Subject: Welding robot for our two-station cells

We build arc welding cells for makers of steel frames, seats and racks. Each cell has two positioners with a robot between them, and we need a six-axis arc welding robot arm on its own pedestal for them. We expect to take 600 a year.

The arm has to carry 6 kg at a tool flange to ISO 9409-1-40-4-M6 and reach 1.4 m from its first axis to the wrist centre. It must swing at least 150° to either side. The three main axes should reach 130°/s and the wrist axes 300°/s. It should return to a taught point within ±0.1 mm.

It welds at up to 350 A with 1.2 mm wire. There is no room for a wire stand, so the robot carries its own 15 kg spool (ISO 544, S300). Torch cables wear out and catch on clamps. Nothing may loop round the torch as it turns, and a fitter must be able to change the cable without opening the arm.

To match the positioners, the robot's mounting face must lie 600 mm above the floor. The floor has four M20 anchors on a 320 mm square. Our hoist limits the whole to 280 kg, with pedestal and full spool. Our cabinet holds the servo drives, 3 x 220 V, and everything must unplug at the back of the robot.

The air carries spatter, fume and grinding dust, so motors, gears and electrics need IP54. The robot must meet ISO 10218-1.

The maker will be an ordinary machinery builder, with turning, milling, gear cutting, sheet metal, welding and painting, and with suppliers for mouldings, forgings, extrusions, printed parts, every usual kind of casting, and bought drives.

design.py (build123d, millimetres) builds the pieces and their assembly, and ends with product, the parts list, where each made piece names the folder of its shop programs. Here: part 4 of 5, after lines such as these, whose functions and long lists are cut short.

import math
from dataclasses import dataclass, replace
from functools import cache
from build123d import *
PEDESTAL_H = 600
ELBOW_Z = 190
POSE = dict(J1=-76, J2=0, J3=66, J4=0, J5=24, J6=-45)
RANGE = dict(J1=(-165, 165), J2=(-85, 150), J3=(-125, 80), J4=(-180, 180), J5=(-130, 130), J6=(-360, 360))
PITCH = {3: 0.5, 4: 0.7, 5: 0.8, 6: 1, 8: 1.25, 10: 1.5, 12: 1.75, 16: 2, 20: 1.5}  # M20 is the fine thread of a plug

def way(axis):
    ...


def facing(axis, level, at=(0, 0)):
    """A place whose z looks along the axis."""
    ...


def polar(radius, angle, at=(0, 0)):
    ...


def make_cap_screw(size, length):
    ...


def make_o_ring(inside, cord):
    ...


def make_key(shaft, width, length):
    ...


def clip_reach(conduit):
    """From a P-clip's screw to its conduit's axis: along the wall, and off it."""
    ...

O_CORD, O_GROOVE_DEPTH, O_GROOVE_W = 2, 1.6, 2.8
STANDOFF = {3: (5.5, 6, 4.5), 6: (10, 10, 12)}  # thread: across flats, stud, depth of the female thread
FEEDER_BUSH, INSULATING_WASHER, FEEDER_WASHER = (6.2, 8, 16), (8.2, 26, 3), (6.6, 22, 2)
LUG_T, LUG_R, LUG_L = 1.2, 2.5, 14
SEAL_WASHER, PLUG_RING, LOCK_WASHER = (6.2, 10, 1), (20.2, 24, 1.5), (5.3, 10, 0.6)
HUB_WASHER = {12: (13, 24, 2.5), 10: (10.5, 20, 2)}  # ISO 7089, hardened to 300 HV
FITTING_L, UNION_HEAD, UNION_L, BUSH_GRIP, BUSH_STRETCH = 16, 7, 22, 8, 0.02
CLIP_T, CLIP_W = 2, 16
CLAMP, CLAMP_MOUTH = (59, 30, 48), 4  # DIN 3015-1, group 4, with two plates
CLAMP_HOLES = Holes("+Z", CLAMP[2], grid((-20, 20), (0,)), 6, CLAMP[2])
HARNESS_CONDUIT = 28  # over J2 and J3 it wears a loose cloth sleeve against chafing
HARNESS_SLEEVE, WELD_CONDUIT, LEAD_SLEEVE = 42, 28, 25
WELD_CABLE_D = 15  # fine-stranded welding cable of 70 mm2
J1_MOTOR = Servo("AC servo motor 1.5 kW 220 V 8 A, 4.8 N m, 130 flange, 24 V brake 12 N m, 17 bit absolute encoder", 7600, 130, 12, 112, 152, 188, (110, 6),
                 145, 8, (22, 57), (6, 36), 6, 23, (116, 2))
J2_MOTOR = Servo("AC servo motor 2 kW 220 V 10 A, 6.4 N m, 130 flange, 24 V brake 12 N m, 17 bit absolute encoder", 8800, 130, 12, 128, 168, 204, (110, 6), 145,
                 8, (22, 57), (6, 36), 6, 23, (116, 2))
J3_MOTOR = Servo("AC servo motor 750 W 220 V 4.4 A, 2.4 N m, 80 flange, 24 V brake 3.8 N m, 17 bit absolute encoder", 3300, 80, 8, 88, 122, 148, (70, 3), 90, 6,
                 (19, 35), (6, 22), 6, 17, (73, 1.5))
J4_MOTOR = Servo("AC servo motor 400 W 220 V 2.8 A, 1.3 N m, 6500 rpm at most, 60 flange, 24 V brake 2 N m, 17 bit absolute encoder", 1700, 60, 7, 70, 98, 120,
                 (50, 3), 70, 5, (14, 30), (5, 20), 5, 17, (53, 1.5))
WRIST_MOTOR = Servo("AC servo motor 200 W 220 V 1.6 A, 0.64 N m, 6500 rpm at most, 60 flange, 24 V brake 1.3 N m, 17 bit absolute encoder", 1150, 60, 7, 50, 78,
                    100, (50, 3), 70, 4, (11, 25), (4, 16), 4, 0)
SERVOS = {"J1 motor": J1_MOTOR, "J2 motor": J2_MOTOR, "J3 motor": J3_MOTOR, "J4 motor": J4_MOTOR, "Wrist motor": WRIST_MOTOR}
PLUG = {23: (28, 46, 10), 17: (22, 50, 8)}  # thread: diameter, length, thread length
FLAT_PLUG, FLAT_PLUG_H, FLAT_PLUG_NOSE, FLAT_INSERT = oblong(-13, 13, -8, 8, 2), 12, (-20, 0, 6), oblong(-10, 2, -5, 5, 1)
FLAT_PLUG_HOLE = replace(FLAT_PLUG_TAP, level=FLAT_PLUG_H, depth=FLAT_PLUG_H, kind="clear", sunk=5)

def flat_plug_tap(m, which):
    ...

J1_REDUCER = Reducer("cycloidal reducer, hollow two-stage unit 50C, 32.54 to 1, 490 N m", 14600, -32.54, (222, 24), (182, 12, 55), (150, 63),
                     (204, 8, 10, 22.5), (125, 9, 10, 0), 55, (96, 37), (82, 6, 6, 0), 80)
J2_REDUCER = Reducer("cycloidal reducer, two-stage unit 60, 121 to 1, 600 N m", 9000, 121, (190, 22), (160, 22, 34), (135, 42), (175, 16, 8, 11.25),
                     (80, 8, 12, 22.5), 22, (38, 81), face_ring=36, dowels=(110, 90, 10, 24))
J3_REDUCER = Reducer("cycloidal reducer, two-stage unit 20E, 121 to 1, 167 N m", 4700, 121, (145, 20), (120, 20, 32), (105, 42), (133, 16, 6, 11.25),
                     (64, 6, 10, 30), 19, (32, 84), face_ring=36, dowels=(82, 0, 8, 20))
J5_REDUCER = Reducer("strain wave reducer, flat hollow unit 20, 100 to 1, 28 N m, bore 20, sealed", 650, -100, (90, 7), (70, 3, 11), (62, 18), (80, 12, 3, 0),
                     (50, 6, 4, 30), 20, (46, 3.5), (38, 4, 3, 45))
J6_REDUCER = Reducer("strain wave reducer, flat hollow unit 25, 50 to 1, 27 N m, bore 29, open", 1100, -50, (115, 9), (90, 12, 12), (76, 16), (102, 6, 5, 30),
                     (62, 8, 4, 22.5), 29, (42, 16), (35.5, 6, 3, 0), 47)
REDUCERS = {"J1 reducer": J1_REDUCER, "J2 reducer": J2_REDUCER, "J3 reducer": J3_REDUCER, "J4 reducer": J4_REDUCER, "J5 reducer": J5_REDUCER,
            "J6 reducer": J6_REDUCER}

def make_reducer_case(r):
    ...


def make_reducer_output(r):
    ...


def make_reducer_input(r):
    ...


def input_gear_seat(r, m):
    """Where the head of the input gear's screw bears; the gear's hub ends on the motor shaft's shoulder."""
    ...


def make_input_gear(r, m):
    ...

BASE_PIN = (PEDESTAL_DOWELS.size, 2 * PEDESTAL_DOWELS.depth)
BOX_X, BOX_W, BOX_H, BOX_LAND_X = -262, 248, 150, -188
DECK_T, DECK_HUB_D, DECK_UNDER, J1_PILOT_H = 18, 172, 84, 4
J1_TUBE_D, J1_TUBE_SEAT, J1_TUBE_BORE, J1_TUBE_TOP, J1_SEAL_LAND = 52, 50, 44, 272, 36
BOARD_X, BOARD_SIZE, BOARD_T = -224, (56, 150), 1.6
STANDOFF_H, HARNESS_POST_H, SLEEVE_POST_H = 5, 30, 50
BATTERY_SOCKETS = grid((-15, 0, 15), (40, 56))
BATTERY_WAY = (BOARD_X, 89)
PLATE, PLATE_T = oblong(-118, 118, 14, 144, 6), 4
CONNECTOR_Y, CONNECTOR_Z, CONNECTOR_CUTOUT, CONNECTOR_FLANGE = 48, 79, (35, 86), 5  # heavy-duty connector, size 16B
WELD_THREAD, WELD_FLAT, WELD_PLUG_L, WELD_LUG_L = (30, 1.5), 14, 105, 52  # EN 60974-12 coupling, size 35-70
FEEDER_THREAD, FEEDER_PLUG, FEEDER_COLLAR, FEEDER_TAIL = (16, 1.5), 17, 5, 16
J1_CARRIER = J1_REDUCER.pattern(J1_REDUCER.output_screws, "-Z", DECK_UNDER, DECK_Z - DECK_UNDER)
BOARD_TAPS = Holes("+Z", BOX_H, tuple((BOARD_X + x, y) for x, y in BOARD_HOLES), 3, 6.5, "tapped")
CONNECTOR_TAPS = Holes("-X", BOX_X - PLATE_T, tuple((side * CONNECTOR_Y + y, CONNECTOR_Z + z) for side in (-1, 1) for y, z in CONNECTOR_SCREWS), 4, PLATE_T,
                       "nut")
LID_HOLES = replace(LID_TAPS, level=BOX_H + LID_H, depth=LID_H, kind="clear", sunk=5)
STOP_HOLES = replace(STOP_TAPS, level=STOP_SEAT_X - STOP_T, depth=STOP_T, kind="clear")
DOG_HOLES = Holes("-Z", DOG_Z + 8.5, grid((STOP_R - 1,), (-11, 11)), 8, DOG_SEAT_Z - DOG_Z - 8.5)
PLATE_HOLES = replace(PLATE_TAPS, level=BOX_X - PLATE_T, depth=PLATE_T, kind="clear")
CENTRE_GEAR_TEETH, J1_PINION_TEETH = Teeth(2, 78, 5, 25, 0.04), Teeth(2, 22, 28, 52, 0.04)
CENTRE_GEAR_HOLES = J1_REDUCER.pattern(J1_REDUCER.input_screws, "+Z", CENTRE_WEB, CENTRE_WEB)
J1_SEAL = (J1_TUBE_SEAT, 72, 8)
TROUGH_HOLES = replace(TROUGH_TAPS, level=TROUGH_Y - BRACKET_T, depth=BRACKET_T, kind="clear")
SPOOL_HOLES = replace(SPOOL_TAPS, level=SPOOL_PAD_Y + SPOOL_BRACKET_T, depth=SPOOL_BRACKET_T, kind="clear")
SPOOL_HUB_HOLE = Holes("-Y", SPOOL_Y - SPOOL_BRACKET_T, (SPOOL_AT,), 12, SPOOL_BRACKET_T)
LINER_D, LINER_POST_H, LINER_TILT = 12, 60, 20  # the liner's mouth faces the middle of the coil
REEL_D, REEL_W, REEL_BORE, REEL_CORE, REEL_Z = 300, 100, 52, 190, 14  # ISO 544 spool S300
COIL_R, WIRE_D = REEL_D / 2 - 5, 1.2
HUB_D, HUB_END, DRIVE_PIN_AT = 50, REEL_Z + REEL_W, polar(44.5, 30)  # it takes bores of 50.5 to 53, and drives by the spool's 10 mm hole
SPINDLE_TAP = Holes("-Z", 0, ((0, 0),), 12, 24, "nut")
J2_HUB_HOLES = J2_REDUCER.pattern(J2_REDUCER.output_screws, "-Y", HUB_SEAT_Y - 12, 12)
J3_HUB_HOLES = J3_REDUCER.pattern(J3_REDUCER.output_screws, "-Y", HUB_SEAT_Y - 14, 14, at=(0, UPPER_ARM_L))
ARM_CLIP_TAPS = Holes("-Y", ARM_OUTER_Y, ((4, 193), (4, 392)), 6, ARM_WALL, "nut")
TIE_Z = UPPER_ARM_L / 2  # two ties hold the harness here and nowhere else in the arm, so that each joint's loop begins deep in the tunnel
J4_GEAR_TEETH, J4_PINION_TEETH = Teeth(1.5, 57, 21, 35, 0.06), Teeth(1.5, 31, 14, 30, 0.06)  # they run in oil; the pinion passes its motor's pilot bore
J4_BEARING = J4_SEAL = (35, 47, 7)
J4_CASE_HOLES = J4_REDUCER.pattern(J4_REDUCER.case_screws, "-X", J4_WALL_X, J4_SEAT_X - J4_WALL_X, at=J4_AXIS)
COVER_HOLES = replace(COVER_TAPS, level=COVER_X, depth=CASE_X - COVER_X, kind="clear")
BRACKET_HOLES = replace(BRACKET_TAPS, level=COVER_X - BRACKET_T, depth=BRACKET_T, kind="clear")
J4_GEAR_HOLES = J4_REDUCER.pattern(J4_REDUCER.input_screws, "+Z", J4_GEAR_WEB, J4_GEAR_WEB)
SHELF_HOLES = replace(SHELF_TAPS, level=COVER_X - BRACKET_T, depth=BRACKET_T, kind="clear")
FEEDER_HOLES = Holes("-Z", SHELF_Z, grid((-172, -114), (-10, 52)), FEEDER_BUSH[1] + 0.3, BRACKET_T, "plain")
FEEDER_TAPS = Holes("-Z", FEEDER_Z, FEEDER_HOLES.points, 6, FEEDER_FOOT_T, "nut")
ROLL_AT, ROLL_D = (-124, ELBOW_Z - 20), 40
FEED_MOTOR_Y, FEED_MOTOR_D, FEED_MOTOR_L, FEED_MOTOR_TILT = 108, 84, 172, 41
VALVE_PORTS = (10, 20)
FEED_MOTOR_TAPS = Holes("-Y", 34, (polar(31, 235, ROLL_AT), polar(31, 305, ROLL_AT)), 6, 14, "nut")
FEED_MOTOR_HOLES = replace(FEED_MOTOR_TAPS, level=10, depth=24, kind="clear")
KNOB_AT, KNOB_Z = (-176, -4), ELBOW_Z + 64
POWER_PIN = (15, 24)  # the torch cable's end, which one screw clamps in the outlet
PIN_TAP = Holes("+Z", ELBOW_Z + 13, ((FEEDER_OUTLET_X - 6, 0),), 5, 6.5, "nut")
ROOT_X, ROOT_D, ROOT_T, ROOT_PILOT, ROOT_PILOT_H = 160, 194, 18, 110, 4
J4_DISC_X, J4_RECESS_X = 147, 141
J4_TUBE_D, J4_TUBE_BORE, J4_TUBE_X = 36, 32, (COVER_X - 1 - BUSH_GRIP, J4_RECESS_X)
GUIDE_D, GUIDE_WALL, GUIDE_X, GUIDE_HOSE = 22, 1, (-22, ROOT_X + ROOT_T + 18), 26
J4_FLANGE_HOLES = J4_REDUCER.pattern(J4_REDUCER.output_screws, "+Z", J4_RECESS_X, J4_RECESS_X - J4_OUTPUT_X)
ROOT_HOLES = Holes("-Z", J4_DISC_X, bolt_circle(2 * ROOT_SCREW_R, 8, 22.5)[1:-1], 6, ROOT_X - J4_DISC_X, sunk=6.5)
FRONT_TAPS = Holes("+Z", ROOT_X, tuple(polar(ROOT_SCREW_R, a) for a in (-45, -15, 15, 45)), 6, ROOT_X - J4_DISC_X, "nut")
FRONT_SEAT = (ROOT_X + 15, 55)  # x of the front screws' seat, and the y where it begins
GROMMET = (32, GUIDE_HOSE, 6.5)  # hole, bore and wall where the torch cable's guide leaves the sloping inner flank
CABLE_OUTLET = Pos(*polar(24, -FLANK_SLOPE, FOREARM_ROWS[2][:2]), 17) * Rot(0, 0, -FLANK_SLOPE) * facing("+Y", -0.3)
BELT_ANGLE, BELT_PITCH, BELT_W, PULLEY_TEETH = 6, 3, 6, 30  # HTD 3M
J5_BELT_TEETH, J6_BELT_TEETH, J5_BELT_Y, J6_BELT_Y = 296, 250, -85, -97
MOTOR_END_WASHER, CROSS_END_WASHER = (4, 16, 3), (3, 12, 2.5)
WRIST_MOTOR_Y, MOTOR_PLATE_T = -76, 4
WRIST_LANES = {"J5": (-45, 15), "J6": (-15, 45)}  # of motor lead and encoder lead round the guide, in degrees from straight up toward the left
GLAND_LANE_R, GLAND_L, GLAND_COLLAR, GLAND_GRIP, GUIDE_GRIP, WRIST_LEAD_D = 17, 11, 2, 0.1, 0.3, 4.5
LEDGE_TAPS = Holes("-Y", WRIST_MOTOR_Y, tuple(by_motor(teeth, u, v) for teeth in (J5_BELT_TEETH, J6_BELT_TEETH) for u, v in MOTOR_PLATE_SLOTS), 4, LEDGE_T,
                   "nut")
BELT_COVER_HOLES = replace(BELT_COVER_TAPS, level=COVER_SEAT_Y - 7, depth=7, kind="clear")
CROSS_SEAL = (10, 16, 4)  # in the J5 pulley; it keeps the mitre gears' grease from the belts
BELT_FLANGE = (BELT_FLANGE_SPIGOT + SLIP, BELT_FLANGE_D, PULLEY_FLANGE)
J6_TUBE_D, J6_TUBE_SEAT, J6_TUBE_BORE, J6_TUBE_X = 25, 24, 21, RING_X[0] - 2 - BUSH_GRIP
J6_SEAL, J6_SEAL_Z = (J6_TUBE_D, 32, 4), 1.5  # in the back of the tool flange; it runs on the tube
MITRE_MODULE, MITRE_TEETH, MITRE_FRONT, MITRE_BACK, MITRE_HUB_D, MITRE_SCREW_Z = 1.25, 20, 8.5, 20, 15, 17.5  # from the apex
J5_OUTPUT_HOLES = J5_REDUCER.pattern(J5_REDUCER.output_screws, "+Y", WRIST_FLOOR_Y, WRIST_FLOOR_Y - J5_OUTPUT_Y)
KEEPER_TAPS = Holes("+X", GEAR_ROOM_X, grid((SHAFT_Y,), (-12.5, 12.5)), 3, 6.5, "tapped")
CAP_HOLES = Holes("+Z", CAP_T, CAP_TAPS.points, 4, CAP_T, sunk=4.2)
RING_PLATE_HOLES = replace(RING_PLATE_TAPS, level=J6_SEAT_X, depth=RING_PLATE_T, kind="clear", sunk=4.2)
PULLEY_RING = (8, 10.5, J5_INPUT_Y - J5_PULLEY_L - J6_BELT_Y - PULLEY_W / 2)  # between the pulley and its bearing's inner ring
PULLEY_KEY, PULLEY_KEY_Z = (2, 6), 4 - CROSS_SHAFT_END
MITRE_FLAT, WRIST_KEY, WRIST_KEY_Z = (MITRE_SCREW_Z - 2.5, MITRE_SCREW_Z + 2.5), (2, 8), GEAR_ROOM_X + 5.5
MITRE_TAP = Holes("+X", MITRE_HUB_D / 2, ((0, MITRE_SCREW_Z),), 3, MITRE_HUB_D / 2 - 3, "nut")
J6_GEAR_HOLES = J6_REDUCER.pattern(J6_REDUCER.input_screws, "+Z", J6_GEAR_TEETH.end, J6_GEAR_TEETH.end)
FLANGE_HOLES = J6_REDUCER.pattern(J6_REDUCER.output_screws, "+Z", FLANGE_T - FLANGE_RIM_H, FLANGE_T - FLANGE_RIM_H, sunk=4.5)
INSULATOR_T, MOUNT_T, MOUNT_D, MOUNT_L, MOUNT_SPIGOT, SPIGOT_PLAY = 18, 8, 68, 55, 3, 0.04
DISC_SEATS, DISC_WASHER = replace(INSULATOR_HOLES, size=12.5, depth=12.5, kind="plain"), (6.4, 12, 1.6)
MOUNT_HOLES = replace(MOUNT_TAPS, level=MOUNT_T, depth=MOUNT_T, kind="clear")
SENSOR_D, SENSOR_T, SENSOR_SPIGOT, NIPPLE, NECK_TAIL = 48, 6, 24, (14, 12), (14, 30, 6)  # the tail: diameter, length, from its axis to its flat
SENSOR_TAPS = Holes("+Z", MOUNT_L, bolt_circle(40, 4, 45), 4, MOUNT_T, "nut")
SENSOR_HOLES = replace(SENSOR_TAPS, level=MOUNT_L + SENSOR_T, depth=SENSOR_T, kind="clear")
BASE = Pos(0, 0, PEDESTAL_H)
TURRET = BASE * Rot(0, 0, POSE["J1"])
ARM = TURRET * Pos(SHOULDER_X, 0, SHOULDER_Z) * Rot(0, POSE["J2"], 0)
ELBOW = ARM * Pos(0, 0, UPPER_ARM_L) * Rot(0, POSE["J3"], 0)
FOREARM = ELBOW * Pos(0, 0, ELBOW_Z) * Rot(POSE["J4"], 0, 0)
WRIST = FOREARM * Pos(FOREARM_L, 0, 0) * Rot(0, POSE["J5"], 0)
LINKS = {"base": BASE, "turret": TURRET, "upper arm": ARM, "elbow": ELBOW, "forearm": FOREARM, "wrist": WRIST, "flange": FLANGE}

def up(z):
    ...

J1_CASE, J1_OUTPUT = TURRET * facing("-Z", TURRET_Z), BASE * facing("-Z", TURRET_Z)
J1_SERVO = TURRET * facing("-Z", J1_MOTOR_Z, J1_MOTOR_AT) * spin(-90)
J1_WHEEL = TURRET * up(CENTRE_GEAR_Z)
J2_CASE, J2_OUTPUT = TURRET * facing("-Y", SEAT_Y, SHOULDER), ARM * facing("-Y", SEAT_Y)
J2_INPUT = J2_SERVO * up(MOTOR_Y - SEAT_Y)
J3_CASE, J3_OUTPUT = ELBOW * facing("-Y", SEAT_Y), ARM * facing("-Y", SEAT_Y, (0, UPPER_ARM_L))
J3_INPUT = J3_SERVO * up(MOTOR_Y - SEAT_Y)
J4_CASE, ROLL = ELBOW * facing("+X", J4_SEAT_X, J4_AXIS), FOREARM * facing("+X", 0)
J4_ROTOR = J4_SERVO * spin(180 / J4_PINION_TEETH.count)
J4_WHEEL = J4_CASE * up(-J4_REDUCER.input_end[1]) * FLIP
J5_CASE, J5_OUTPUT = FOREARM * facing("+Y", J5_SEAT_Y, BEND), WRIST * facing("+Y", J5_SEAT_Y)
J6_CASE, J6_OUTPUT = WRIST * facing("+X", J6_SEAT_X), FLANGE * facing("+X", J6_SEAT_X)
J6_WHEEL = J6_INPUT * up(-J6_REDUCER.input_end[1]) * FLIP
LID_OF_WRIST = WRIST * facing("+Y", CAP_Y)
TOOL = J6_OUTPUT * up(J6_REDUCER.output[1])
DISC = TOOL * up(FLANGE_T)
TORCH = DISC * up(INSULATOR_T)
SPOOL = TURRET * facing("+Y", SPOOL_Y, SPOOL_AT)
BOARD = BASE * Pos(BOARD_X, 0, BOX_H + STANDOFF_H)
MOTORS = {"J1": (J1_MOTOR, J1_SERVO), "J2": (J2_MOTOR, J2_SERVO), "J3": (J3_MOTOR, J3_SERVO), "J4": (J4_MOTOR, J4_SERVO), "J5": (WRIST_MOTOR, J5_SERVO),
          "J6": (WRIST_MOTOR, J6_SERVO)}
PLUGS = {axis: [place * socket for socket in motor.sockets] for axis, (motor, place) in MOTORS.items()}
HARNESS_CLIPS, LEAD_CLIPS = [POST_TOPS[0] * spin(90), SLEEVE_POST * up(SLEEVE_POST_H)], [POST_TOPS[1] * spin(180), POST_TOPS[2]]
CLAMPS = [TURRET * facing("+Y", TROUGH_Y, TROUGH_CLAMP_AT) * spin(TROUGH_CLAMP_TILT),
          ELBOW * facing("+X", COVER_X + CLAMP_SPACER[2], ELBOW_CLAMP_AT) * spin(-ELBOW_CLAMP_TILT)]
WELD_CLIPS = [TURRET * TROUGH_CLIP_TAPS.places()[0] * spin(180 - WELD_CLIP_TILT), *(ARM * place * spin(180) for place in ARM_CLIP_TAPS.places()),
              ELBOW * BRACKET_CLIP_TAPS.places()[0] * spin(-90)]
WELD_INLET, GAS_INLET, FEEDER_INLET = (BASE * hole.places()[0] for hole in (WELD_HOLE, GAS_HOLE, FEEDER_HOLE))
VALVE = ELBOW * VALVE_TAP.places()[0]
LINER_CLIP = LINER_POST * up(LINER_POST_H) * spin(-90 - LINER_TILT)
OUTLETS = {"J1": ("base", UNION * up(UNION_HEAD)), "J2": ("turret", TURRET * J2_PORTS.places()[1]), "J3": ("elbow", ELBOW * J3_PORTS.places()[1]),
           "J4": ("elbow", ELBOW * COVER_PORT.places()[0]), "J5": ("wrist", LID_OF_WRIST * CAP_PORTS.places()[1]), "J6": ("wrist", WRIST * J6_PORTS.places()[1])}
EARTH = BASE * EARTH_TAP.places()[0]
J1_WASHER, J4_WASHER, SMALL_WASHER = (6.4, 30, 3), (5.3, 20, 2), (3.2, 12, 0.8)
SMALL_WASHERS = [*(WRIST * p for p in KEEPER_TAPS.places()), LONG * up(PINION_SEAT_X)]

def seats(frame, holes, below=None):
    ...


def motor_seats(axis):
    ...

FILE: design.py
# All screws are of class 12.9 and are set with medium thread lock; those of the grease ports with thread sealant, those that bear on laminate or
# plastic, or end in laminate, to 4 N m only.
SCREWS = {  # body, thread, length, places
    "Connector plate screw": ("base", 5, 12, seats(BASE, PLATE_HOLES)),
    "Connector screw": ("base", 4, 10, seats(BASE, CONNECTOR_TAPS, -CONNECTOR_FLANGE)),
    "Board screw": ("base", 3, 5, seats(BASE, BOARD_TAPS, -STANDOFF_H - BOARD_T)),
    "Battery lid screw": ("base", 4, 30, seats(BASE, LID_HOLES)),
    "Stop block screw": ("base", 12, 40, seats(BASE, STOP_HOLES)),
    "Earth screw": ("base", 5, 8, [EARTH * up(LUG_T + LOCK_WASHER[2])]),
    "Base clip screw": ("base", 6, 8, [HARNESS_CLIPS[0] * up(CLIP_T)]),
    "J1 carrier screw": ("base", 10, 30, seats(BASE, J1_CARRIER)),
    "J1 case screw": ("turret", 10, 40, seats(J1_CASE, J1_REDUCER.case_holes)),
    "Dog screw": ("turret", 8, 30, seats(TURRET, DOG_HOLES)),
    "Centre gear screw": ("J1 sun", 6, 20, seats(J1_WHEEL, CENTRE_GEAR_HOLES)),
    "J1 pinion screw": ("J1 rotor", 6, 20, [J1_SERVO * up(J1_MOTOR.shoulder + J1_PINION_TEETH.end + J1_WASHER[2])]),
    "J1 motor screw": ("turret", 8, 22, motor_seats("J1")),
    "J2 case screw": ("turret", 8, 35, seats(J2_CASE, J2_REDUCER.case_holes)),
    "J2 motor screw": ("turret", 8, 25, motor_seats("J2")),
    "J2 input screw": ("J2 rotor", 6, 20, [J2_INPUT * up(input_gear_seat(J2_REDUCER, J2_MOTOR))]),
    "J2 hub screw": ("upper arm", 12, 35, seats(ARM, J2_HUB_HOLES, -HUB_WASHER[12][2])),
    "Trough plate screw": ("turret", 6, 16, seats(TURRET, TROUGH_HOLES)),
    "Spool bracket screw": ("turret", 8, 20, seats(TURRET, SPOOL_HOLES)),
    "Spindle screw": ("turret", 12, 30, seats(TURRET, SPOOL_HUB_HOLE)),
    "Turret clip screw": ("turret", 6, 8, [place * up(CLIP_T) for place in (HARNESS_CLIPS[1], WELD_CLIPS[0], LINER_CLIP, LEAD_CLIPS[0])]),
    "Trough clamp screw": ("turret", 6, 55, seats(CLAMPS[0], CLAMP_HOLES)),
    "Arm clip screw": ("upper arm", 6, 12, seats(ARM, ARM_CLIP_TAPS, -CLIP_T)),
    "J3 hub screw": ("upper arm", 10, 30, seats(ARM, J3_HUB_HOLES, -HUB_WASHER[10][2])),
    "J3 case screw": ("elbow", 6, 35, seats(J3_CASE, J3_REDUCER.case_holes)),
    "J3 motor screw": ("elbow", 6, 20, motor_seats("J3")),
    "J3 input screw": ("J3 rotor", 6, 20, [J3_INPUT * up(input_gear_seat(J3_REDUCER, J3_MOTOR))]),
    "J4 case screw": ("elbow", 6, 40, seats(ELBOW, J4_CASE_HOLES, -SEAL_WASHER[2])),
    "J4 gear screw": ("J4 wave generator", 4, 14, seats(J4_WHEEL, J4_GEAR_HOLES)),
    "J4 pinion screw": ("J4 rotor", 5, 16, [J4_ROTOR * up(J4_MOTOR.shoulder + J4_PINION_TEETH.end + J4_WASHER[2])]),
    "J4 motor screw": ("elbow", 5, 16, motor_seats("J4")),
    "Gear cover screw": ("elbow", 5, 25, seats(ELBOW, COVER_HOLES)),
    "Shelf screw": ("elbow", 6, 14, seats(ELBOW, SHELF_HOLES)),
    "Feeder screw": ("elbow", 6, 30, seats(ELBOW, FEEDER_HOLES, -INSULATING_WASHER[2] - FEEDER_WASHER[2])),
    "Cable pin screw": ("elbow", 5, 8, [ELBOW * facing("+Z", ELBOW_Z + POWER_PIN[0] / 2 + 8, PIN_TAP.points[0])]),
    "Conduit bracket screw": ("elbow", 6, 14, seats(ELBOW, BRACKET_HOLES)),
    "Elbow clamp screw": ("elbow", 6, 80, seats(CLAMPS[1], CLAMP_HOLES)),
    "Feed motor screw": ("elbow", 6, 35, seats(ELBOW, FEED_MOTOR_HOLES)),
    "Shelf clip screw": ("elbow", 6, 8, [LEAD_CLIPS[1] * up(CLIP_T)]),
    "Bracket clip screw": ("elbow", 6, 8, [WELD_CLIPS[3] * up(CLIP_T)]),
    "J4 flange screw": ("forearm", 5, 22, seats(ROLL, J4_FLANGE_HOLES)),
    "Forearm screw": ("forearm", 6, 16, seats(ROLL, ROOT_HOLES)),
    "Forearm front screw": ("forearm", 6, 25, seats(ROLL, FRONT_TAPS, ROOT_X - FRONT_SEAT[0])),
    "J5 motor screw": ("forearm", 4, 12, motor_seats("J5")),
    "J6 motor screw": ("forearm", 4, 12, motor_seats("J6")),
    **{f"{axis} plug screw": ("forearm", 3, 12, [seats(place, FLAT_PLUG_HOLE)[0] for place in PLUGS[axis]]) for axis in WRIST_LANES},
    "Motor plate screw": ("forearm", 4, 12, seats(FOREARM, LEDGE_TAPS, -MOTOR_PLATE_T)),
    "J5 case screw": ("forearm", 3, 12, seats(J5_CASE, J5_REDUCER.case_holes)),
    "Belt cover screw": ("forearm", 4, 14, seats(FOREARM, BELT_COVER_HOLES)),
    "J5 output screw": ("wrist", 4, 12, seats(WRIST, J5_OUTPUT_HOLES)),
    "Wrist cap screw": ("wrist", 4, 10, seats(LID_OF_WRIST, CAP_HOLES)),
    "Keeper screw": ("wrist", 3, 6, seats(WRIST, KEEPER_TAPS, -SMALL_WASHER[2])),
    "J6 pinion screw": ("wrist shaft", 3, 6, [SMALL_WASHERS[2] * up(SMALL_WASHER[2])]),
    "J6 gear screw": ("J6 wave generator", 3, 14, seats(J6_WHEEL, J6_GEAR_HOLES)),
    "Ring plate screw": ("wrist", 4, 10, seats(WRIST, RING_PLATE_HOLES)),
    "J6 case screw": ("wrist", 5, 25, seats(J6_CASE, J6_REDUCER.case_holes)),
    "Tool flange screw": ("flange", 4, 10, seats(TOOL, FLANGE_HOLES)),
    "Disc screw": ("flange", 6, 14, seats(DISC, DISC_SEATS, DISC_SEATS.depth - DISC_WASHER[2])),
    "Torch screw": ("flange", 5, 18, seats(TORCH, MOUNT_HOLES)),
    "Sensor screw": ("flange", 4, 14, seats(TORCH, SENSOR_HOLES)),
    **{f"{axis} outlet screw": (body, 6, 8, [place]) for axis, (body, place) in OUTLETS.items()},  # out while grease is pumped in
}


def screws(name):
    _, size, length, places = SCREWS[name]
    return [place * make_cap_screw(size, length) for place in places]


def spigot_ring(case, reducer):
    return case * up(reducer.o_ring_z) * make_o_ring(reducer.body[0] - 2 * O_CORD, O_CORD)


def face_ring(case, reducer):
    return case * up(reducer.output[1] + O_CORD / 2 - O_GROOVE_DEPTH) * make_o_ring(reducer.face_ring, O_CORD)


def flange_ring(axis):
    motor, place = MOTORS[axis]
    return place * up(motor.groove[2] - motor.o_ring[1] / 2) * make_o_ring(*motor.o_ring)


def motor_key(place, motor):
    return place * up(motor.key_z) * make_key(motor.shaft[0], *motor.key)


# ---------------------------------------------------------------- the list of pieces
RED, BLACK, ZINC = "#d4462c paint", "black paint", "zinc steel"
IRON, CAST_ALUMINIUM, ALUMINIUM, SHEET, GEAR_STEEL, SHAFT_STEEL = "ductile iron", "aluminium A356", "aluminium 6061-T6", "mild steel S235", "alloy steel 42CrMo4", "steel C45"
PLATE_STEEL = "structural steel S355"
# The gears are finish-hobbed from heat-treated bar of 30 HRC, so that no quench warps their teeth; their flanks bear 330 MPa at rated torque.
MADE = {
    "Pedestal foot": (SHEET, RED), "Pedestal tube": (SHEET, RED), "Pedestal top": (SHEET, RED),
    "Base": (IRON, RED), "J1 cable tube": (SHAFT_STEEL, "steel"), "Connector plate": (SHEET, RED), "Battery board": ("FR4", "green plastic"),
    "Battery lid": (ALUMINIUM, RED), "Stop block": (PLATE_STEEL, RED), "J1 stop dog": (SHAFT_STEEL, RED),
    "Stop pad": ("rubber", "black rubber"),
    "Turret": (IRON, RED), "Centre gear": (GEAR_STEEL, "steel"), "J1 pinion": (GEAR_STEEL, "steel"), "Trough plate": (SHEET, RED),
    "Spool bracket": (PLATE_STEEL, "#5f5b58 paint"),
    "Upper arm": (CAST_ALUMINIUM, RED), "Elbow housing": (CAST_ALUMINIUM, RED), "Gear cover": (ALUMINIUM, RED), "J4 gear": (GEAR_STEEL, "steel"),
    "J4 pinion": (GEAR_STEEL, "steel"),
    "Feeder shelf": (PLATE_STEEL, BLACK), "Feeder pad": ("phenolic laminate", "dark brown plastic"), "J4 flange": (ALUMINIUM, RED),
    "J4 cable tube": (SHAFT_STEEL, "steel"), "Guide tube": ("stainless steel 304", "steel"), "Conduit bracket": (SHEET, RED),
    "Forearm": (CAST_ALUMINIUM, RED), "Belt cover": (CAST_ALUMINIUM, RED), "Motor plate": (SHEET, ZINC), "J5 pulley": (ALUMINIUM, "aluminium"),
    "Wrist body": (CAST_ALUMINIUM, RED), "Wrist cap": (ALUMINIUM, RED), "Cross shaft": (SHAFT_STEEL, "steel"), "Wrist shaft": (SHAFT_STEEL, "steel"),
    "J6 gear": (GEAR_STEEL, "steel"), "J6 pinion": (GEAR_STEEL, "steel"),
    "J6 cable tube": (ALUMINIUM, "aluminium"), "Ring plate": (ALUMINIUM, "dark grey paint"), "Tool flange": (SHAFT_STEEL, "steel"),
    "Insulating disc": ("phenolic laminate", "#b9b49a plastic"),
}
FOLDERS = {name: name.lower().replace(" ", "_") for name in MADE}


def bought(name, grams, material="steel", finish="steel", threads=()):
    return dict(bought=name, grams=grams, material=material, finish=finish, **({"threads": list(threads)} if threads else {}))


def thread(d, pitch, start, end, male=True):
    return dict(male=male, d=d, pitch=pitch, **{"from": tuple(start), "to": tuple(end)})


def stud(d, length, pitch=None):
    return [thread(d, pitch or PITCH[d], (0, 0, 0), (0, 0, -length))]


def servo_pieces(name, m):
    def socket(k):
        return [thread(m.socket, 1, m.sockets[k].position, (m.sockets[k] * up(PLUG[m.socket][2])).position)] if m.socket else flat_plug_tap(m, k).threads()

    return {f"{name} stator": bought(m.name, round(0.55 * m.grams), finish=BLACK),
            f"{name} rotor": bought(m.name, round(0.22 * m.grams), threads=m.end_hole.threads()),
            f"{name} brake": bought(m.name, round(0.18 * m.grams), finish=BLACK, threads=socket(0)),
            f"{name} encoder": bought(m.name, round(0.05 * m.grams), "aluminium", "black plastic", socket(1))}


def reducer_pieces(name, r):
    volumes = [part.volume for part in (make_reducer_case(r), make_reducer_output(r),
                                        make_reducer_input(r) if r.input_screws else make_input_gear(r, SERVOS[name.replace("reducer", "motor")]))]
    case, output, shaft = (round(r.grams * v / sum(volumes)) for v in volumes)
    return {f"{name} case": bought(r.name, case, finish=RED if r in (J2_REDUCER, J3_REDUCER) else "blackened steel",
                                   threads=r.case_holes.threads() if r.tapped_flange else ()),
            f"{name} output": bought(r.name, output, threads=r.output_holes.threads()),
            f"{name} input": bought(r.name, shaft, threads=r.input_holes.threads() if r.input_screws else ())}


def key_piece(width, length):
    return bought(f"parallel key DIN 6885 A {width} x {width} x {length}", round(0.0075 * width * width * length, 1))


def standoff(size, height):
    flats, stud_l, deep = STANDOFF[size]
    name = f"hexagon standoff M{size} x {height}, male and female"
    return bought(name, round(0.0073 * flats**2 * height, 1), "brass", "brass",
                  [*stud(size, stud_l), thread(size, PITCH[size], (0, 0, height), (0, 0, height - deep), False)])


def o_ring(inside, cord=O_CORD):
    return dict(bought=f"ORING {inside}x{cord}")


def end_washer(size, outside, width):
    return bought(f"shaft end washer {outside} x {width}, countersunk for M{size}", round(0.005 * outside**2 * width, 1))


CONNECTOR = "heavy-duty connector 16B, bulkhead housing and hood, insert of 40 poles and earth, coded, 500 V 16 A"
FEEDER, FEED_MOTOR = "wire drive unit for robots, with pressure arm and guides", "wire feed gear motor 24 V 80 W with encoder and feed roll, 22 m/min"
TORCH_NAME = "robot MIG torch 350 A, air-cooled, with rotary cable connector, shock sensor and 35 degree neck"
SPOOL_HUB, WIRE = "spool hub 50 mm with drive pin and friction brake", "welding wire 1.2 mm, 15 kg on spool S300"
WELD_COUPLING = "welding cable coupling EN 60974-12, size 35-70, 400 A, insulated panel half and bayonet cable half"
NUT_THREAD, LOCK_NUT_H = (48, 3), 5
BOUGHT = {
    **{piece: entry for name, m in SERVOS.items() for piece, entry in servo_pieces(name, m).items()},
    **{piece: entry for name, r in REDUCERS.items() for piece, entry in reducer_pieces(name, r).items()},
    **{name: dict(bought=f"ISO4762 M{size}x{length}", finish="blackened steel") for name, (_, size, length, _) in SCREWS.items()},
    **{f"{name} O-ring": o_ring(r.body[0] - 2 * O_CORD) for name, r in REDUCERS.items() if r.face_ring},
    **{f"{name} face ring": o_ring(r.face_ring) for name, r in REDUCERS.items() if r.face_ring},
    **{f"{name} motor O-ring": o_ring(*m.o_ring) for name, m in (("Large", J1_MOTOR), ("J3", J3_MOTOR), ("J4", J4_MOTOR))},
    **{f"{name} motor key": key_piece(*m.key) for name, m in (("Large", J1_MOTOR), ("J3", J3_MOTOR), ("J4", J4_MOTOR), ("Wrist", WRIST_MOTOR))},
    "J6 pinion key": key_piece(*WRIST_KEY), "Mitre key": key_piece(*WRIST_KEY), "Pulley key": key_piece(*PULLEY_KEY),
    **{f"{name} dowel": dict(bought=f"ISO2338 {size}")
       for name, size in (("Base", "10x24"), ("J2 hub", "10x24"), ("J3 hub", "8x20"), ("Gear cover", "6x20"), ("Tool", "6x12"), ("Torch", "4x12"),
                          ("Sensor", "4x12"))},
    **{f"{name} diamond pin": bought("straight diamond locating pin {} x {}, shank u7, nose f7, hardened".format(*size), grams)
       for name, size, grams in (("J2 hub", J2_REDUCER.dowels[2:], 12), ("J3 hub", J3_REDUCER.dowels[2:], 6), ("Base", BASE_PIN, 12))},
    "J2 hub washer": dict(bought="ISO7089 M12"), "J3 hub washer": dict(bought="ISO7089 M10"), "Disc washer": dict(bought="ISO7089 M6"),
    "Union nut": dict(bought="ISO4032 M10"),
    "Foot washer": dict(bought="ISO7089 M16"), "Foot bolt": dict(bought="ISO4017 M16x50"), "Forearm dowel": dict(bought="ISO2338 6x20"),
    "J5 pulley screw": dict(bought="ISO10642 M3x8"), "Mitre set screw": dict(bought="ISO4026 M3x4"),

    "Motor end screw": dict(bought="ISO10642 M4x12"), "Motor end washer": end_washer(*MOTOR_END_WASHER),
    "Cross shaft screw": dict(bought="ISO10642 M3x10"), "Cross shaft washer": end_washer(*CROSS_END_WASHER),
    "Pulley ring": bought("distance ring {:g} x {:g} x {:g}".format(*PULLEY_RING), 1),
    "Belt flange": bought("flange ring for timing pulleys, {:g} x {:g} x {:g}".format(*BELT_FLANGE), 2.3, finish=ZINC),
    "Shaft bearing inner ring": dict(bought="BEARING 688"), "Shaft bearing outer ring": dict(bought="BEARING 688"),
    "Pinion bearing inner ring": dict(bought="BEARING 698"), "Pinion bearing outer ring": dict(bought="BEARING 698"),
    **{f"J4 bearing {side} ring": bought("ball bearing 6807, 35 x 47 x 7", 14) for side in ("inner", "outer")},
    **{f"{name} lip seal": bought("rotary shaft seal {} x {} x {}, type A, nbr".format(*sizes), grams, "rubber NBR", "black rubber")
       for name, sizes, grams in (("J1", J1_SEAL, 30), ("J4", J4_SEAL, 10), ("Cross shaft", CROSS_SEAL, 1), ("J6", J6_SEAL, 2))},
    **{f"{name} edge bush": bought(f"push-on end bush for a {d} mm cable tube", grams, "rubber NBR", "black rubber")
       for name, d, grams in (("J1", J1_TUBE_SEAT, 7), ("J4", J4_BEARING[0], 4), ("J6", J6_TUBE_SEAT, 3))},
    "Cable gland": bought("split cable gland insert for a 48 mm hole, one tube 22 and four cables 4.5", 22, "rubber NBR", "black rubber"),
    "Hose fitting": bought("push-in fitting M6 for a 6 mm hose", 9, "brass", "brass", stud(6, 5)),
    "Hose union": bought("bulkhead union M10, push-in for a 6 mm hose, female M6", 18, "brass", "brass",
                         [*stud(10, 15), thread(6, PITCH[6], (0, 0, UNION_HEAD), (0, 0, UNION_HEAD - 11), False)]),
    "Gas union": bought("bulkhead union M10, push-in for a 6 mm hose at both ends", 20, "brass", "brass", stud(10, 15)),
    "Welding socket": bought(WELD_COUPLING, 130, "PA6-GF30", "black plastic", stud(WELD_THREAD[0], 18, WELD_THREAD[1])),
    "Welding plug": bought(WELD_COUPLING, 170, "brass", "black rubber"),
    "Feeder socket": bought("panel socket M17, 12 poles, keyed, 8 A, rear thread M16 x 1.5", 30, "zinc", "steel",
                            [*stud(FEEDER_THREAD[0], FEEDER_TAIL, FEEDER_THREAD[1]),
                             thread(FEEDER_PLUG, 1, (0, 0, FEEDER_COLLAR), (0, 0, FEEDER_COLLAR + PLUG[FEEDER_PLUG][2]))]),
    **{name: bought("lock nut M{} x {}".format(*size), grams, "brass", "brass", [thread(*size, (0, 0, 0), (0, 0, LOCK_NUT_H), False)])
       for name, size, grams in (("Welding socket nut", WELD_THREAD, 17), ("Feeder socket nut", FEEDER_THREAD, 6))},
    "J1 pinion washer": bought("shaft end washer 6.4 x 30 x 3", 16), "J4 pinion washer": bought("large washer 5.3 x 20 x 2", 5),
    "Small washer": bought("large washer 3.2 x 12 x 0.8", 0.7),
    "Mitre shim": bought("shim ring 8 x 10.5 x 1", 0.3),  # chosen at assembly to set the backlash
    "Mitre spacer": bought("distance sleeve 8 x 10.5 x 13", 4),
    "Connector housing": bought(CONNECTOR, 330, "aluminium", "light grey paint"), "Connector hood": bought(CONNECTOR, 380, "aluminium", "light grey paint"),
    "Standoff": standoff(3, STANDOFF_H), "Harness post": standoff(6, HARNESS_POST_H), "Liner post": standoff(6, LINER_POST_H),
    "Sleeve post": standoff(6, SLEEVE_POST_H), "Clamp spacer": bought("aluminium round spacer M6 x 25, plain, outside 12", 5.5, "aluminium", "aluminium"),
    "Conduit clamp": bought(f"pipe clamp DIN 3015-1, group 4, for {HARNESS_CONDUIT} mm, ribbed, with two cover plates", 105, "PA6", "black plastic"),
    "Earth lug": bought("tubular cable lug 4 mm2, M5", 1.5, "copper", "tin"), "Lock washer": bought("toothed lock washer DIN 6797 A 5.3", 0.2),
    "Sealing washer": bought("flat sealing ring DIN 7603 6 x 10 x 1, copper, for M6", 0.4, "copper", "copper"),
    "Plug sealing ring": bought("flat sealing ring DIN 7603 20 x 24 x 1.5, copper, for M20", 1.8, "copper", "copper"),
    "Insulating bush": bought("insulating sleeve {} x {} x {}, glass epoxy".format(*FEEDER_BUSH), 0.6, "FR4", "#b9b49a plastic"),
    "Insulating washer": bought("insulating washer {} x {} x {}, glass epoxy".format(*INSULATING_WASHER), 2.7, "FR4", "#b9b49a plastic"),
    "Feeder washer": bought("extra large washer ISO 7094, {} x {} x {}".format(*FEEDER_WASHER), 5.4, finish=ZINC),
    "Blanking plug": bought("push-in plug for an 8 mm hole", 0.3, "rubber NBR", "black rubber"),
    "Grommet": bought("push-in grommet for a {} mm hole, bore {}, {} mm wall".format(*GROMMET), 5, "rubber NBR", "black rubber"),
    **{name: bought(f"motor plug M{size}, keyed, with screw ring", grams, "zinc", "dark grey plastic",
                    [thread(size, 1, (0, 0, 0), (0, 0, PLUG[size][2] + 0.5), False)])
       for name, size, grams in (("Large plug", 23, 70), ("Small plug", 17, 45))},
    "Flat plug": bought("angled motor plug, low form, keyed, with one screw, 3 A", 6, "PA6-GF30", "dark grey plastic"),
    "Buffer": bought("polyurethane buffer 25 x 14 with M6 stud", 14, "TPU", "#e6dcae plastic", stud(6, 10)),
    "Gear case plug": bought("screw plug DIN 908 M20x1.5", 42, finish="blackened steel", threads=stud(20, 14)),
    "Grease nipple": bought("grease nipple DIN 71412 A M6", 3, finish=ZINC, threads=stud(6, 5.5)),
    "Pulley": bought(f"timing pulley HTD 3M, {PULLEY_TEETH} teeth, for 6 wide, flanged, with hub, bore 11 with keyway", 21, "aluminium", "aluminium"),
    "Cross shaft pulley": bought(f"timing pulley HTD 3M, {PULLEY_TEETH} teeth, for 6 wide, flanged, steel, bore 8 with keyway and counterbore", 42),
    **{f"{axis} belt": bought(f"timing belt HTD 3M, {BELT_W} wide, endless, {teeth * BELT_PITCH} long, {teeth} teeth", 13, "rubber CR", "black rubber")
       for axis, teeth in (("J5", J5_BELT_TEETH), ("J6", J6_BELT_TEETH))},
    "Mitre gear": bought(f"mitre gear module {MITRE_MODULE}, {MITRE_TEETH} teeth, bore 8 with keyway, hardened", 18, threads=MITRE_TAP.threads()),
    "Torch mount": bought("torch mount for hollow wrists, with a spigot seat and a dowel hole in each flange", 150, "aluminium", "aluminium", SENSOR_TAPS.threads()),
    "Shock sensor": bought(TORCH_NAME, 520, "steel", "dark grey paint",
                           [thread(NIPPLE[0], 1, (0, 0, MOUNT_L - MOUNT_SPIGOT), (0, 0, MOUNT_L - MOUNT_SPIGOT + NIPPLE[1] + 1), False)]),
    "Torch cable pin": bought("power pin 15 mm, the feeder's end of a made-up 350 A torch cable", 65, "brass", "brass"),
    "Torch cable nipple": bought("nipple M14 x 1, the torch's end of a made-up 350 A torch cable", 50, "brass", "brass",
                                 [thread(NIPPLE[0], 1, (0, 0, 0), (0, 0, NIPPLE[1]))]),
    "Torch neck": bought(TORCH_NAME, 280, "brass", "black plastic"),
    "Gas nozzle": bought(TORCH_NAME, 90, "copper", "copper"), "Contact tip": bought(TORCH_NAME, 50, "copper", "copper"),
    "Feeder body": bought(FEEDER, 1900, "aluminium", "#7d827c paint",
                          [*FEEDER_TAPS.threads(), *PIN_TAP.threads(), thread(8, PITCH[8], (*KNOB_AT, KNOB_Z), (*KNOB_AT, KNOB_Z - 16), False)]),
    "Feeder motor": bought(FEED_MOTOR, 2900, finish=BLACK, threads=FEED_MOTOR_TAPS.threads()),
    "Feeder knob": bought(FEEDER, 25, "PA6", "black plastic", stud(8, 14)), "Feed roll": bought(FEED_MOTOR, 220),
    "Gas valve": bought("solenoid valve for shielding gas, 24 V 6 W, M8 stud, two hose ports 6", 80, "brass", "black plastic", stud(8, 10)),
    "Spool spindle": bought(SPOOL_HUB, 420, threads=SPINDLE_TAP.threads()),
    "Spool hub": bought(SPOOL_HUB, 230, "PA6", "black plastic", [thread(*NUT_THREAD, (0, 0, HUB_END), (0, 0, HUB_END + 14))]),
    "Spool nut": bought("spool hub nut M48", 50, "PA6", "black plastic", [thread(*NUT_THREAD, (0, 0, 0), (0, 0, 15), False)]),
    "Reel": bought(WIRE, 750, "PS", "black plastic"), "Wire coil": bought(WIRE, 15000),
    **{name: bought(f"P-clip {d} mm, band {CLIP_W} wide, M6", d, finish=ZINC)
       for name, d in (("Harness clip", HARNESS_SLEEVE), ("Weld conduit clip", WELD_CONDUIT), ("Liner clip", LINER_D), ("Lead clip", LEAD_SLEEVE))},
}


def copies(*names):
    """A screw's name stands for all its copies, "Name-2" for that one, "Name*3" for the first three, and any other name for its only copy."""
    out = []
    for name in names:
        piece, _, count = name.partition("*")
        numbered = name.rpartition("-")[2].isdigit()
        out += [name] if numbered else [f"{piece}-{k + 1}" for k in range(len(SCREWS[name][3]) if name in SCREWS else int(count or 1))]
    return out


def numbered(name, *numbers):
    return [f"{name}-{k}" for k in numbers]


def motor_case(name, k=1):
    return [f"{name} {part}-{k}" for part in ("stator", "brake", "encoder")]


HUB_PINS = ("J2 hub dowel", "J2 hub diamond pin", "J3 hub dowel", "J3 hub diamond pin")
BODIES = {
    "base": [],
    "turret": ["Turret", "J1 reducer case", "J1 reducer O-ring", "J1 lip seal", *motor_case("J1 motor"), *motor_case("J2 motor"), "Large motor O-ring*2",
               "Large plug*4", "J2 reducer case", "J2 reducer O-ring", "J1 stop dog", "Harness post-2", "Sleeve post", "Conduit clamp-1", "Lead clip-1",
               "Trough plate", "Spool bracket", "Spool spindle", "Harness clip-2", "Weld conduit clip-1", "Liner post", "Liner clip", "Grease nipple*2",
               "Blanking plug*6"],
    "J1 sun": ["J1 reducer input", "Centre gear"],
    "J1 rotor": ["J1 motor rotor", "Large motor key-1", "J1 pinion", "J1 pinion washer"],
    "J2 rotor": ["J2 motor rotor", "Large motor key-2", "J2 reducer input"],
    "spool": ["Spool hub", "Reel", "Wire coil", "Spool nut"],
    "upper arm": ["Upper arm", "J2 reducer output", "J2 reducer face ring", "J3 reducer output", "J3 reducer face ring", "Buffer*4", "J2 hub washer*8",
                  "J3 hub washer*6", *HUB_PINS, *numbered("Weld conduit clip", 2, 3), *numbered("Grease nipple", 4, 5)],
    "elbow": ["Elbow housing", "J3 reducer case", "J3 reducer O-ring", *motor_case("J3 motor"), "J3 motor O-ring", "Gear case plug", "Plug sealing ring",
              "Sealing washer*12", "J4 reducer case", "J4 reducer O-ring", "Gear cover", "Gear cover dowel*2", "J4 bearing outer ring", "J4 lip seal",
              *motor_case("J4 motor"), "J4 motor O-ring", "Small plug*4", "Feeder shelf", "Feeder pad", "Feeder body", "Feeder motor", "Feeder knob",
              "Gas valve", "Lead clip-2", "Harness post-3", "Weld conduit clip-4", "Grease nipple-3", "Insulating bush*4", "Insulating washer*4",
              "Feeder washer*4", "Torch cable pin", "Conduit bracket", "Conduit clamp-2", "Clamp spacer*2"],
    "J3 rotor": ["J3 motor rotor", "J3 motor key", "J3 reducer input"],
    "J4 wave generator": ["J4 reducer input", "J4 gear"],
    "J4 rotor": ["J4 motor rotor", "J4 motor key", "J4 pinion", "J4 pinion washer"],
    "feed roll": ["Feed roll"],
    "forearm": ["Forearm", "J4 reducer output", "J4 reducer face ring", "J4 flange", "J4 cable tube", "J4 edge bush", "J4 bearing inner ring", "Forearm dowel",
                "Belt cover", *motor_case("Wrist motor", 1), *motor_case("Wrist motor", 2), "Flat plug*4", "Cable gland", "Guide tube",
                "Motor plate*2", "J5 belt", "J6 belt", "J5 reducer case", "Grommet", *numbered("Blanking plug", 7, 8, 9, 10, 11)],
    "J5 wave generator": ["J5 reducer input", "J5 pulley", "Belt flange", "J5 pulley screw*4", "Shaft bearing outer ring-1", "Cross shaft lip seal"],
    "J5 rotor": ["Wrist motor rotor-1", "Pulley-1", "Wrist motor key-1", "Motor end washer-1", "Motor end screw-1"],
    "J6 rotor": ["Wrist motor rotor-2", "Pulley-2", "Wrist motor key-2", "Motor end washer-2", "Motor end screw-2"],
    "wrist": ["Wrist body", "J5 reducer output", "Wrist cap", *numbered("Shaft bearing outer ring", 2, 3), "Pinion bearing outer ring", "Small washer*2",
              "J6 cable tube", "J6 edge bush", "Ring plate", "J6 reducer case", "J6 reducer O-ring", *numbered("Grease nipple", 6, 7)],
    "cross shaft": ["Cross shaft", "Cross shaft pulley", "Pulley key", "Pulley ring", "Cross shaft washer", "Cross shaft screw", "Mitre gear-1",
                    "Mitre set screw-1", "Mitre key-1", "Mitre shim-1", "Shaft bearing inner ring*2"],
    "wrist shaft": ["Wrist shaft", "Mitre gear-2", "Mitre set screw-2", "Mitre key-2", "Mitre shim-2", "Mitre spacer", "Shaft bearing inner ring-3",
                    "Pinion bearing inner ring", "J6 pinion key", "J6 pinion", "Small washer-3"],
    "J6 wave generator": ["J6 reducer input", "J6 gear"],
    "flange": ["Tool flange", "J6 reducer output", "J6 reducer face ring", "J6 lip seal", "Tool dowel", "Insulating disc", "Disc washer*4", "Torch dowel",
               "Torch mount", "Sensor dowel", "Shock sensor", "Torch cable nipple", "Torch neck", "Gas nozzle", "Contact tip"],
}


# ---------------------------------------------------------------- joints, cables and steps, from the frames
def spot(place, at=(0, 0, 0)):
    return [round(v, 4) for v in (place * Pos(*at)).position]


def heading(place, along="+Z"):
    along = way(along) if isinstance(along, str) else Vector(along).normalized()
    return [round(v, 7) for v in (place * Pos(along)).position - place.position]


def hinge(name, on, place, along="+Z", moves=None, **more):
    span = {"range": [limit - POSE[name] for limit in RANGE[name]]} if name in RANGE else {}
    return dict(name=name, type="hinge", on=on, moves=moves or name, at=spot(place), axis=heading(place, along), **span, **more)


def couple(follows, drive, between, **how):
    return dict(follows=follows, drive=drive, between=copies(*between), **how)


def reduction(follows, axis, ratio):
    return couple(follows, axis, (f"{axis} reducer input", f"{axis} reducer output"), ratio=ratio, unit=True)


def servo_drive(axis, motor, rated, peak, speed, k=1, **more):
    return dict(joint=axis, by=[f"{motor} stator-{k}", f"{motor} rotor-{k}"], rated=rated, peak=peak, speed=speed, brake=True, **more)


def via(body, at, along, place=None):
    place = LINKS[body] if place is None else place
    return [body, spot(place, at), heading(place, along)]


def cable(d, *through, finish="black rubber"):
    return dict(d=d, finish=finish, through=list(through))


def in_clip(body, place, conduit, run, lift=0):
    reach, off = clip_reach(conduit)
    return via(body, (reach, 0, off + lift), run, place)


def in_clamp(body, place, run):
    return [via(body, (0, end * way(run).Y * (CLAMP[1] / 2 - CLAMP_MOUTH), CLAMP[2] / 2), run, place) for end in (-1, 1)]


def beside(points, lane, side="+X"):
    """The points of a lead that keeps its lane beside a way, untwisted. Lanes are counted from `side` of the link where the way begins."""
    out, side, last = [], Vector(heading(LINKS[points[0][0]], side)), Vector(points[0][2])
    for body, at, run in points:
        ahead = Vector(run)
        side, last = (side - (last + ahead) * (side.dot(ahead) / (1 + last.dot(ahead)))).normalized(), ahead
        out.append([body, spot(Pos(at), side * lane[0] + last.cross(side) * lane[1]), run])
    return out


def over_crown(lift):
    """From the J1 tube to the clip on the turret, in a spatter sleeve."""
    return [in_clip("turret", HARNESS_CLIPS[1] * Pos(0, back, 0), HARNESS_SLEEVE, "-Y", lift) for back in (55, 0)]


# Everything crosses J1 in its tube: the welding cable on the axis, loose in the base's clip and free to twist over 600 mm, and the leads in a ring round it
IN_BASE = [in_clip("base", HARNESS_CLIPS[0], HARNESS_SLEEVE, "-Y"), via("base", (0, 0, DECK_UNDER + 12), "+Z"), via("turret", (0, 0, J1_TUBE_TOP), "+Z")]
J1_LANE_R = 16.5  # the angles are those of motor lead and encoder lead, or of feeder lead and gas hose
J1_LANES = {"J1": (18, 48), "J2": (-18, -48), "J3": (135, 160), "J4": (185, 210), "J5": (232, 250), "J6": (268, 286), "weld": (105, 80)}
TO_MOTORS = [via("turret", (0, 60, 312), "+Y"), in_clip("turret", LEAD_CLIPS[0], LEAD_SLEEVE, "-Y")]
MOTOR_LANE_R, MOTOR_LANES = 6.5, {"J1": (225, 135), "J2": (315, 45)}
TO_TROUGH = [*over_crown(-10), via("turret", (-26, -172, 305), (-0.95, -0.9, -1)), via("turret", (-33, -187, 270), (0.3, -0.15, -1)),
             via("turret", (-7, -186, 243), (1, 0.15, -0.3))]
# The harness is held by a clamp on the turret, the ties in the upper arm and a clamp on the elbow. Its loops, 500 mm over J2 and 470 mm over J3,
# stay slack and keep a radius of three diameters over both whole ranges.
J2_LOOP = [via("turret", (91, -180, 311), (1, -0.25, 1)), via("turret", (161, -215, 399), (0.55, -0.3, 1)), via("upper arm", (18, -180, 162), (-0.2, 0.55, 1))]
J3_LOOP = [via("upper arm", (-21, -173, 443), (-0.45, -0.8, 1)), via("upper arm", (-13, -222, 521), (0.55, -0.35, 1)), via("upper arm", (31, -226, 566), (1, 0.2, 0.6))]
HARNESS_WAY = [*in_clamp("turret", CLAMPS[0], "-Y"), *J2_LOOP, via("upper arm", (0, -151, TIE_Z), "+Z"), *J3_LOOP, via("elbow", (43, -199, 92), (0.7, 0.9, 1)),
               *in_clamp("elbow", CLAMPS[1], "+Y")]
HARNESS_LANE_R, HARNESS_LANES = 7.6, {"J3": 0, "J4": 90, "J5": 45, "J6": 135}  # of the motor lead; the encoder lead lies opposite
TO_J3_MOTOR = [via("elbow", (24, -150, 210), (-1, 0.15, 0.3)), via("elbow", (-31, -144, 174), (-0.35, 0.4, -1)), in_clip("elbow", LEAD_CLIPS[1], LEAD_SLEEVE, "+Y")]
TO_WRIST = [via("elbow", (10, -139, 212), (-1, 0.35, 0.25)), via("elbow", (-24, -81, 231), (-0.3, 1, 0.15)), via("elbow", (-38, -26, 220), (0.1, 1, -0.5))]
# A service loop over the wrist motors lets each come out of the forearm with its plugs on
SERVICE_LOOP = [via("forearm", (235, 0, 40), (1, 0, 0.3)), via("forearm", (264, -28, 44), "-Y"), via("forearm", (235, -54, 40), "-X"),
                via("forearm", (190, -50, 0), "-Z"), via("forearm", (189, -46, -55), "-Z")]
BUNDLE_R, BUNDLE = 3.3, {"J5": (225, 45), "J6": (315, 135)}  # the wrist motors' four leads, where they run together
# The weld conduit runs outside the upper arm, with loops of 480 mm over J2 and 450 mm over J3
TO_WELD_CONDUIT = [*over_crown(11), via("turret", (-85, -210, 334), (-1, -0.55, -1)), via("turret", (-98, -226, 279), (0.3, -0.15, -1)),
                   via("turret", (-55, -226, 238), (1, 0.1, -0.25))]
WELD_WAY = [in_clip("turret", WELD_CLIPS[0], WELD_CONDUIT, "-Y"), via("turret", (95, -290, 341), (0.55, -1, 0.6)), via("turret", (139, -333, 427), (0.3, 0.1, 1)),
            *(in_clip("upper arm", place, WELD_CONDUIT, "-Y") for place in WELD_CLIPS[1:3]), via("upper arm", (-47, -284, 512), (0.05, -0.85, 1)),
            via("upper arm", (-8, -320, 581), (1, -0.1, 0.9)), via("upper arm", (60, -296, 617), (1, 0.8, 0.2)),
            *(in_clip("elbow", WELD_CLIPS[3] * Pos(0, y, 0), WELD_CONDUIT, "+Y") for y in (-20, CLIP_W / 2))]
TO_FEEDER = [via("elbow", (1, -108, 112), (-0.85, 1, 0))]
GUIDE_WAY = [via("forearm", (GUIDE_X[1] - 14, 0, 0), "+X"), via("forearm", (GUIDE_X[1], 0, 0), "+X"), via("forearm", (232, -4, 3), (1, -0.2, 0.15)),
             via("forearm", (281, -4, 12), (1, 0.25, 0.15)), via("forearm", spot(CABLE_OUTLET, (0, 0, -GROMMET[2] / 2)), (0.85, 1, 0))]
SLEEVE_WAY = [via("forearm", (343, 40, 17), (0.95, 1, 0)), via("forearm", (432, 85, 19), (1, 0.15, -0.05)), via("forearm", (570, 66, 10), (1, -0.3, -0.1)),
              via("wrist", (J6_TUBE_X - 6, 0, 0), "+X")]
LINER_MOUTH = in_clip("turret", LINER_CLIP, LINER_D, "-Y")
# Below the connectors the welding source's three lines hang in one wrap
WRAP_D = 50
TO_SOURCE = [via("base", (-441, 0, 0), "-Z"), via("base", (-445, 0, 280 - PEDESTAL_H), "-Z"), via("base", (-695, 70, WRAP_D / 2 - PEDESTAL_H), (-1, 0.3, 0))]
LEAD_D = {"J1": (9, 6), "J2": (9, 6), "J3": (7, 6), "J4": (6, 6), "J5": (WRIST_LEAD_D,) * 2, "J6": (WRIST_LEAD_D,) * 2}  # motor, encoder
SPURS = {  # from the harness to the motor's plug, and to the encoder's
    "J1": ([((-20, 176, 335), (-0.5, 0.2, 1)), ((-72, 160, 388), (-1, -0.5, 0.4))], [((-14, 184, 350), (-0.3, 0.2, 1)), ((-70, 164, 424), (-1, -0.6, 0.5))]),
    "J2": ([((30, 174, 380), (0.3, 0, 1)), ((125, 152, 585), "+X")], [((36, 190, 380), (0.3, 0.1, 1)), ((125, 188, 585), "+X")]),
    "J3": ([((-36, 50, 118), "+Y"), ((-113, 105, 10), (0.85, 0.35, -1))], [((-22, 50, 118), "+Y"), ((-107, 136, 5), (1, 0.5, -0.75))]),
    "J4": ([((-15, -166, 208), (-1, -0.25, -0.3)), ((-73, -162, 191), (-0.75, 1, -0.2))], [((-11, -160, 218), (-1, -0.3, 0)), ((-97, -163, 191), (-0.9, 1, -0.15))]),
    "J5": ([((194, -28, -77), (0.5, 1, -0.45))], [((196, -2, -82), (0.45, 1, 0))]),
    "J6": ([((225, -34, -96), "+X")], [((225, 0, -98), (1, 0.5, 0))]),
}


def pin(axis, encoder):
    return BOX_X + 10 - PLATE_T, CONNECTOR_Y * (1 if encoder else -1), CONNECTOR_Z + 11 * (list(MOTORS).index(axis) - 2.5)


def through_j1(angle):
    return beside(IN_BASE, polar(J1_LANE_R, angle), "+Y")[:2] + beside(IN_BASE[2:], polar(J1_LANE_R, angle), "+Y")


def through_j4(angle):
    """Between the guide tube and the J4 tube, and on through the gland."""
    between = (GUIDE_D + J4_TUBE_BORE) / 4
    return [via(body, (x, *polar(r, 90 - angle, (0, z))), "+X")
            for body, x, r, z in (("elbow", J4_TUBE_X[0] - 5, between, ELBOW_Z), ("forearm", J4_RECESS_X, between, 0),
                                  ("forearm", ROOT_X + ROOT_T - GLAND_L, GLAND_LANE_R, 0), ("forearm", ROOT_X + ROOT_T + GLAND_COLLAR, GLAND_LANE_R, 0))]


def lead(axis, encoder):
    """A motor's power and brake lead, or its encoder lead, from the base's connector to its plug."""
    motor, (x, y, z) = MOTORS[axis][0], pin(axis, encoder)
    body = {"J1": "turret", "J2": "turret", "J3": "elbow", "J4": "elbow"}.get(axis, "forearm")
    points = [via("base", (x, y, z), "+X"), via("base", (-200, 0.8 * y, 0.8 * z - 12), (1, -0.006 * y, -0.005 * z)), *through_j1(J1_LANES[axis][encoder])]
    if body == "turret":
        points += beside(TO_MOTORS, polar(MOTOR_LANE_R, MOTOR_LANES[axis][encoder]))
    else:
        points += beside(TO_TROUGH + HARNESS_WAY, polar(HARNESS_LANE_R, HARNESS_LANES[axis] + 180 * encoder))
    if axis == "J3":
        points += beside(TO_J3_MOTOR, polar(4, 180 * encoder), "+Y")
    if body == "forearm":
        lane = polar(BUNDLE_R, BUNDLE[axis][encoder])
        points += beside(TO_WRIST, lane, "+Z") + through_j4(WRIST_LANES[axis][encoder]) + beside(SERVICE_LOOP, lane, "-Z")
    mouth = ((0, 0, PLUG[motor.socket][1]), "-Z") if motor.socket else (FLAT_PLUG_NOSE, "+X")
    return cable(LEAD_D[axis][encoder], *points, *(via(body, at, run) for at, run in SPURS[axis][encoder]), via(body, *mouth, PLUGS[axis][encoder]))


def battery_lead(axis):
    k = list(MOTORS).index(axis)
    x, y, z = pin(axis, True)
    return cable(2.5, via("base", (*BATTERY_SOCKETS[k], BOARD_T + 7), "+Z", BOARD), via("base", (*polar(5, 60 * k, BATTERY_WAY), BOX_H), "-Z"),
                 via("base", (x, y + 10, z), "-X"))


def earth_lead():
    x, y, z = pin("J6", False)
    return cable(4, via("base", (LUG_L, 0, LUG_R), "+X", EARTH), via("base", (-220, 88, 144), (0.55, -0.15, -1)), via("base", (-205, 20, 118), "-Y"),
                 via("base", (x, y, z + 10), "-X"), finish="#9bc22b plastic")


def wire_to_liner():
    """The bare wire, from the top of the coil into the liner."""
    return cable(WIRE_D, via("turret", (*polar(COIL_R + WIRE_D / 2, -90 - LINER_TILT), REEL_Z + REEL_W / 2), (*polar(1, 180 - LINER_TILT), 0), SPOOL), LINER_MOUTH,
                 finish="copper")


def weld_supply():
    """Welding cable, feeder lead and gas hose: from the source to the connector plate, and from there through J1 to the feeder."""
    lanes = (-3.4, 0), (6.7, 3.1), (6.7, -3.1)
    power, feeder, gas = (beside(TO_WELD_CONDUIT + WELD_WAY + TO_FEEDER, lane, "-X") for lane in lanes)
    return [
        cable(WELD_CABLE_D, via("base", (0, 0, WELD_PLUG_L), "+Z", WELD_INLET), *beside(TO_SOURCE, lanes[0], "-X")),
        cable(6, via("base", (0, 0, FEEDER_COLLAR + PLUG[FEEDER_PLUG][1]), "+Z", FEEDER_INLET), *beside(TO_SOURCE, lanes[2], "-X")),
        cable(6, via("base", (0, 0, FITTING_L), "+Z", GAS_INLET), via("base", (-392, 62, 48), (-1, -0.8, -0.3)), *beside(TO_SOURCE, lanes[1], "-X")),
        cable(WRAP_D, *TO_SOURCE),
        cable(WELD_CABLE_D, via("base", (0, 0, -WELD_LUG_L), "-Z", WELD_INLET), via("base", (-120, 0, 37), (1, 0, -0.35)), *IN_BASE, *power,
              via("elbow", (-44, -56, 113), (-0.75, 1, -0.05)), via("elbow", (-76, -15, 138), (-0.4, 0.55, 1)), via("elbow", (-81, -8, ELBOW_Z - 24), "+Z")),
        cable(6, via("base", (0, 0, -FEEDER_TAIL), "-Z", FEEDER_INLET), via("base", (-196, -14, 78), (1, 0, -0.6)), *through_j1(J1_LANES["weld"][0]), *feeder,
              via("elbow", (-58, 30, 128), "+Y"), via("elbow", (-92, 182, 140), (-1, 0.1, 0.8)), via("elbow", (ROLL_AT[0], FEED_MOTOR_Y + 32, ROLL_AT[1]), "-Y")),
        cable(6, via("base", (0, 0, -UNION_L), "-Z", GAS_INLET), via("base", (-180, 56, 70), (1, -0.8, -0.1)), *through_j1(J1_LANES["weld"][1]), *gas,
              via("elbow", (-54, 30, 138), "+Y"), via("elbow", (50, 132, 190), (0.5, 0, 1)), via("elbow", (0, 24, VALVE_PORTS[0]), "-Y", VALVE)),
        cable(WELD_CONDUIT, *WELD_WAY, finish="black plastic"),
        cable(6, via("elbow", (0, 24, VALVE_PORTS[1]), "+Y", VALVE), via("elbow", (87, 110, 288), (-1, 0.9, 0.2)), via("elbow", (12, 78, 303), (-0.8, -1, 0.15)),
              via("elbow", (-40, 20, 312), (-0.8, -1, 0)), via("elbow", (-80, -46, 262), (0, -0.15, -1)), via("elbow", (-81, -22, ELBOW_Z + 18), (0, 0.2, -1))),
    ]
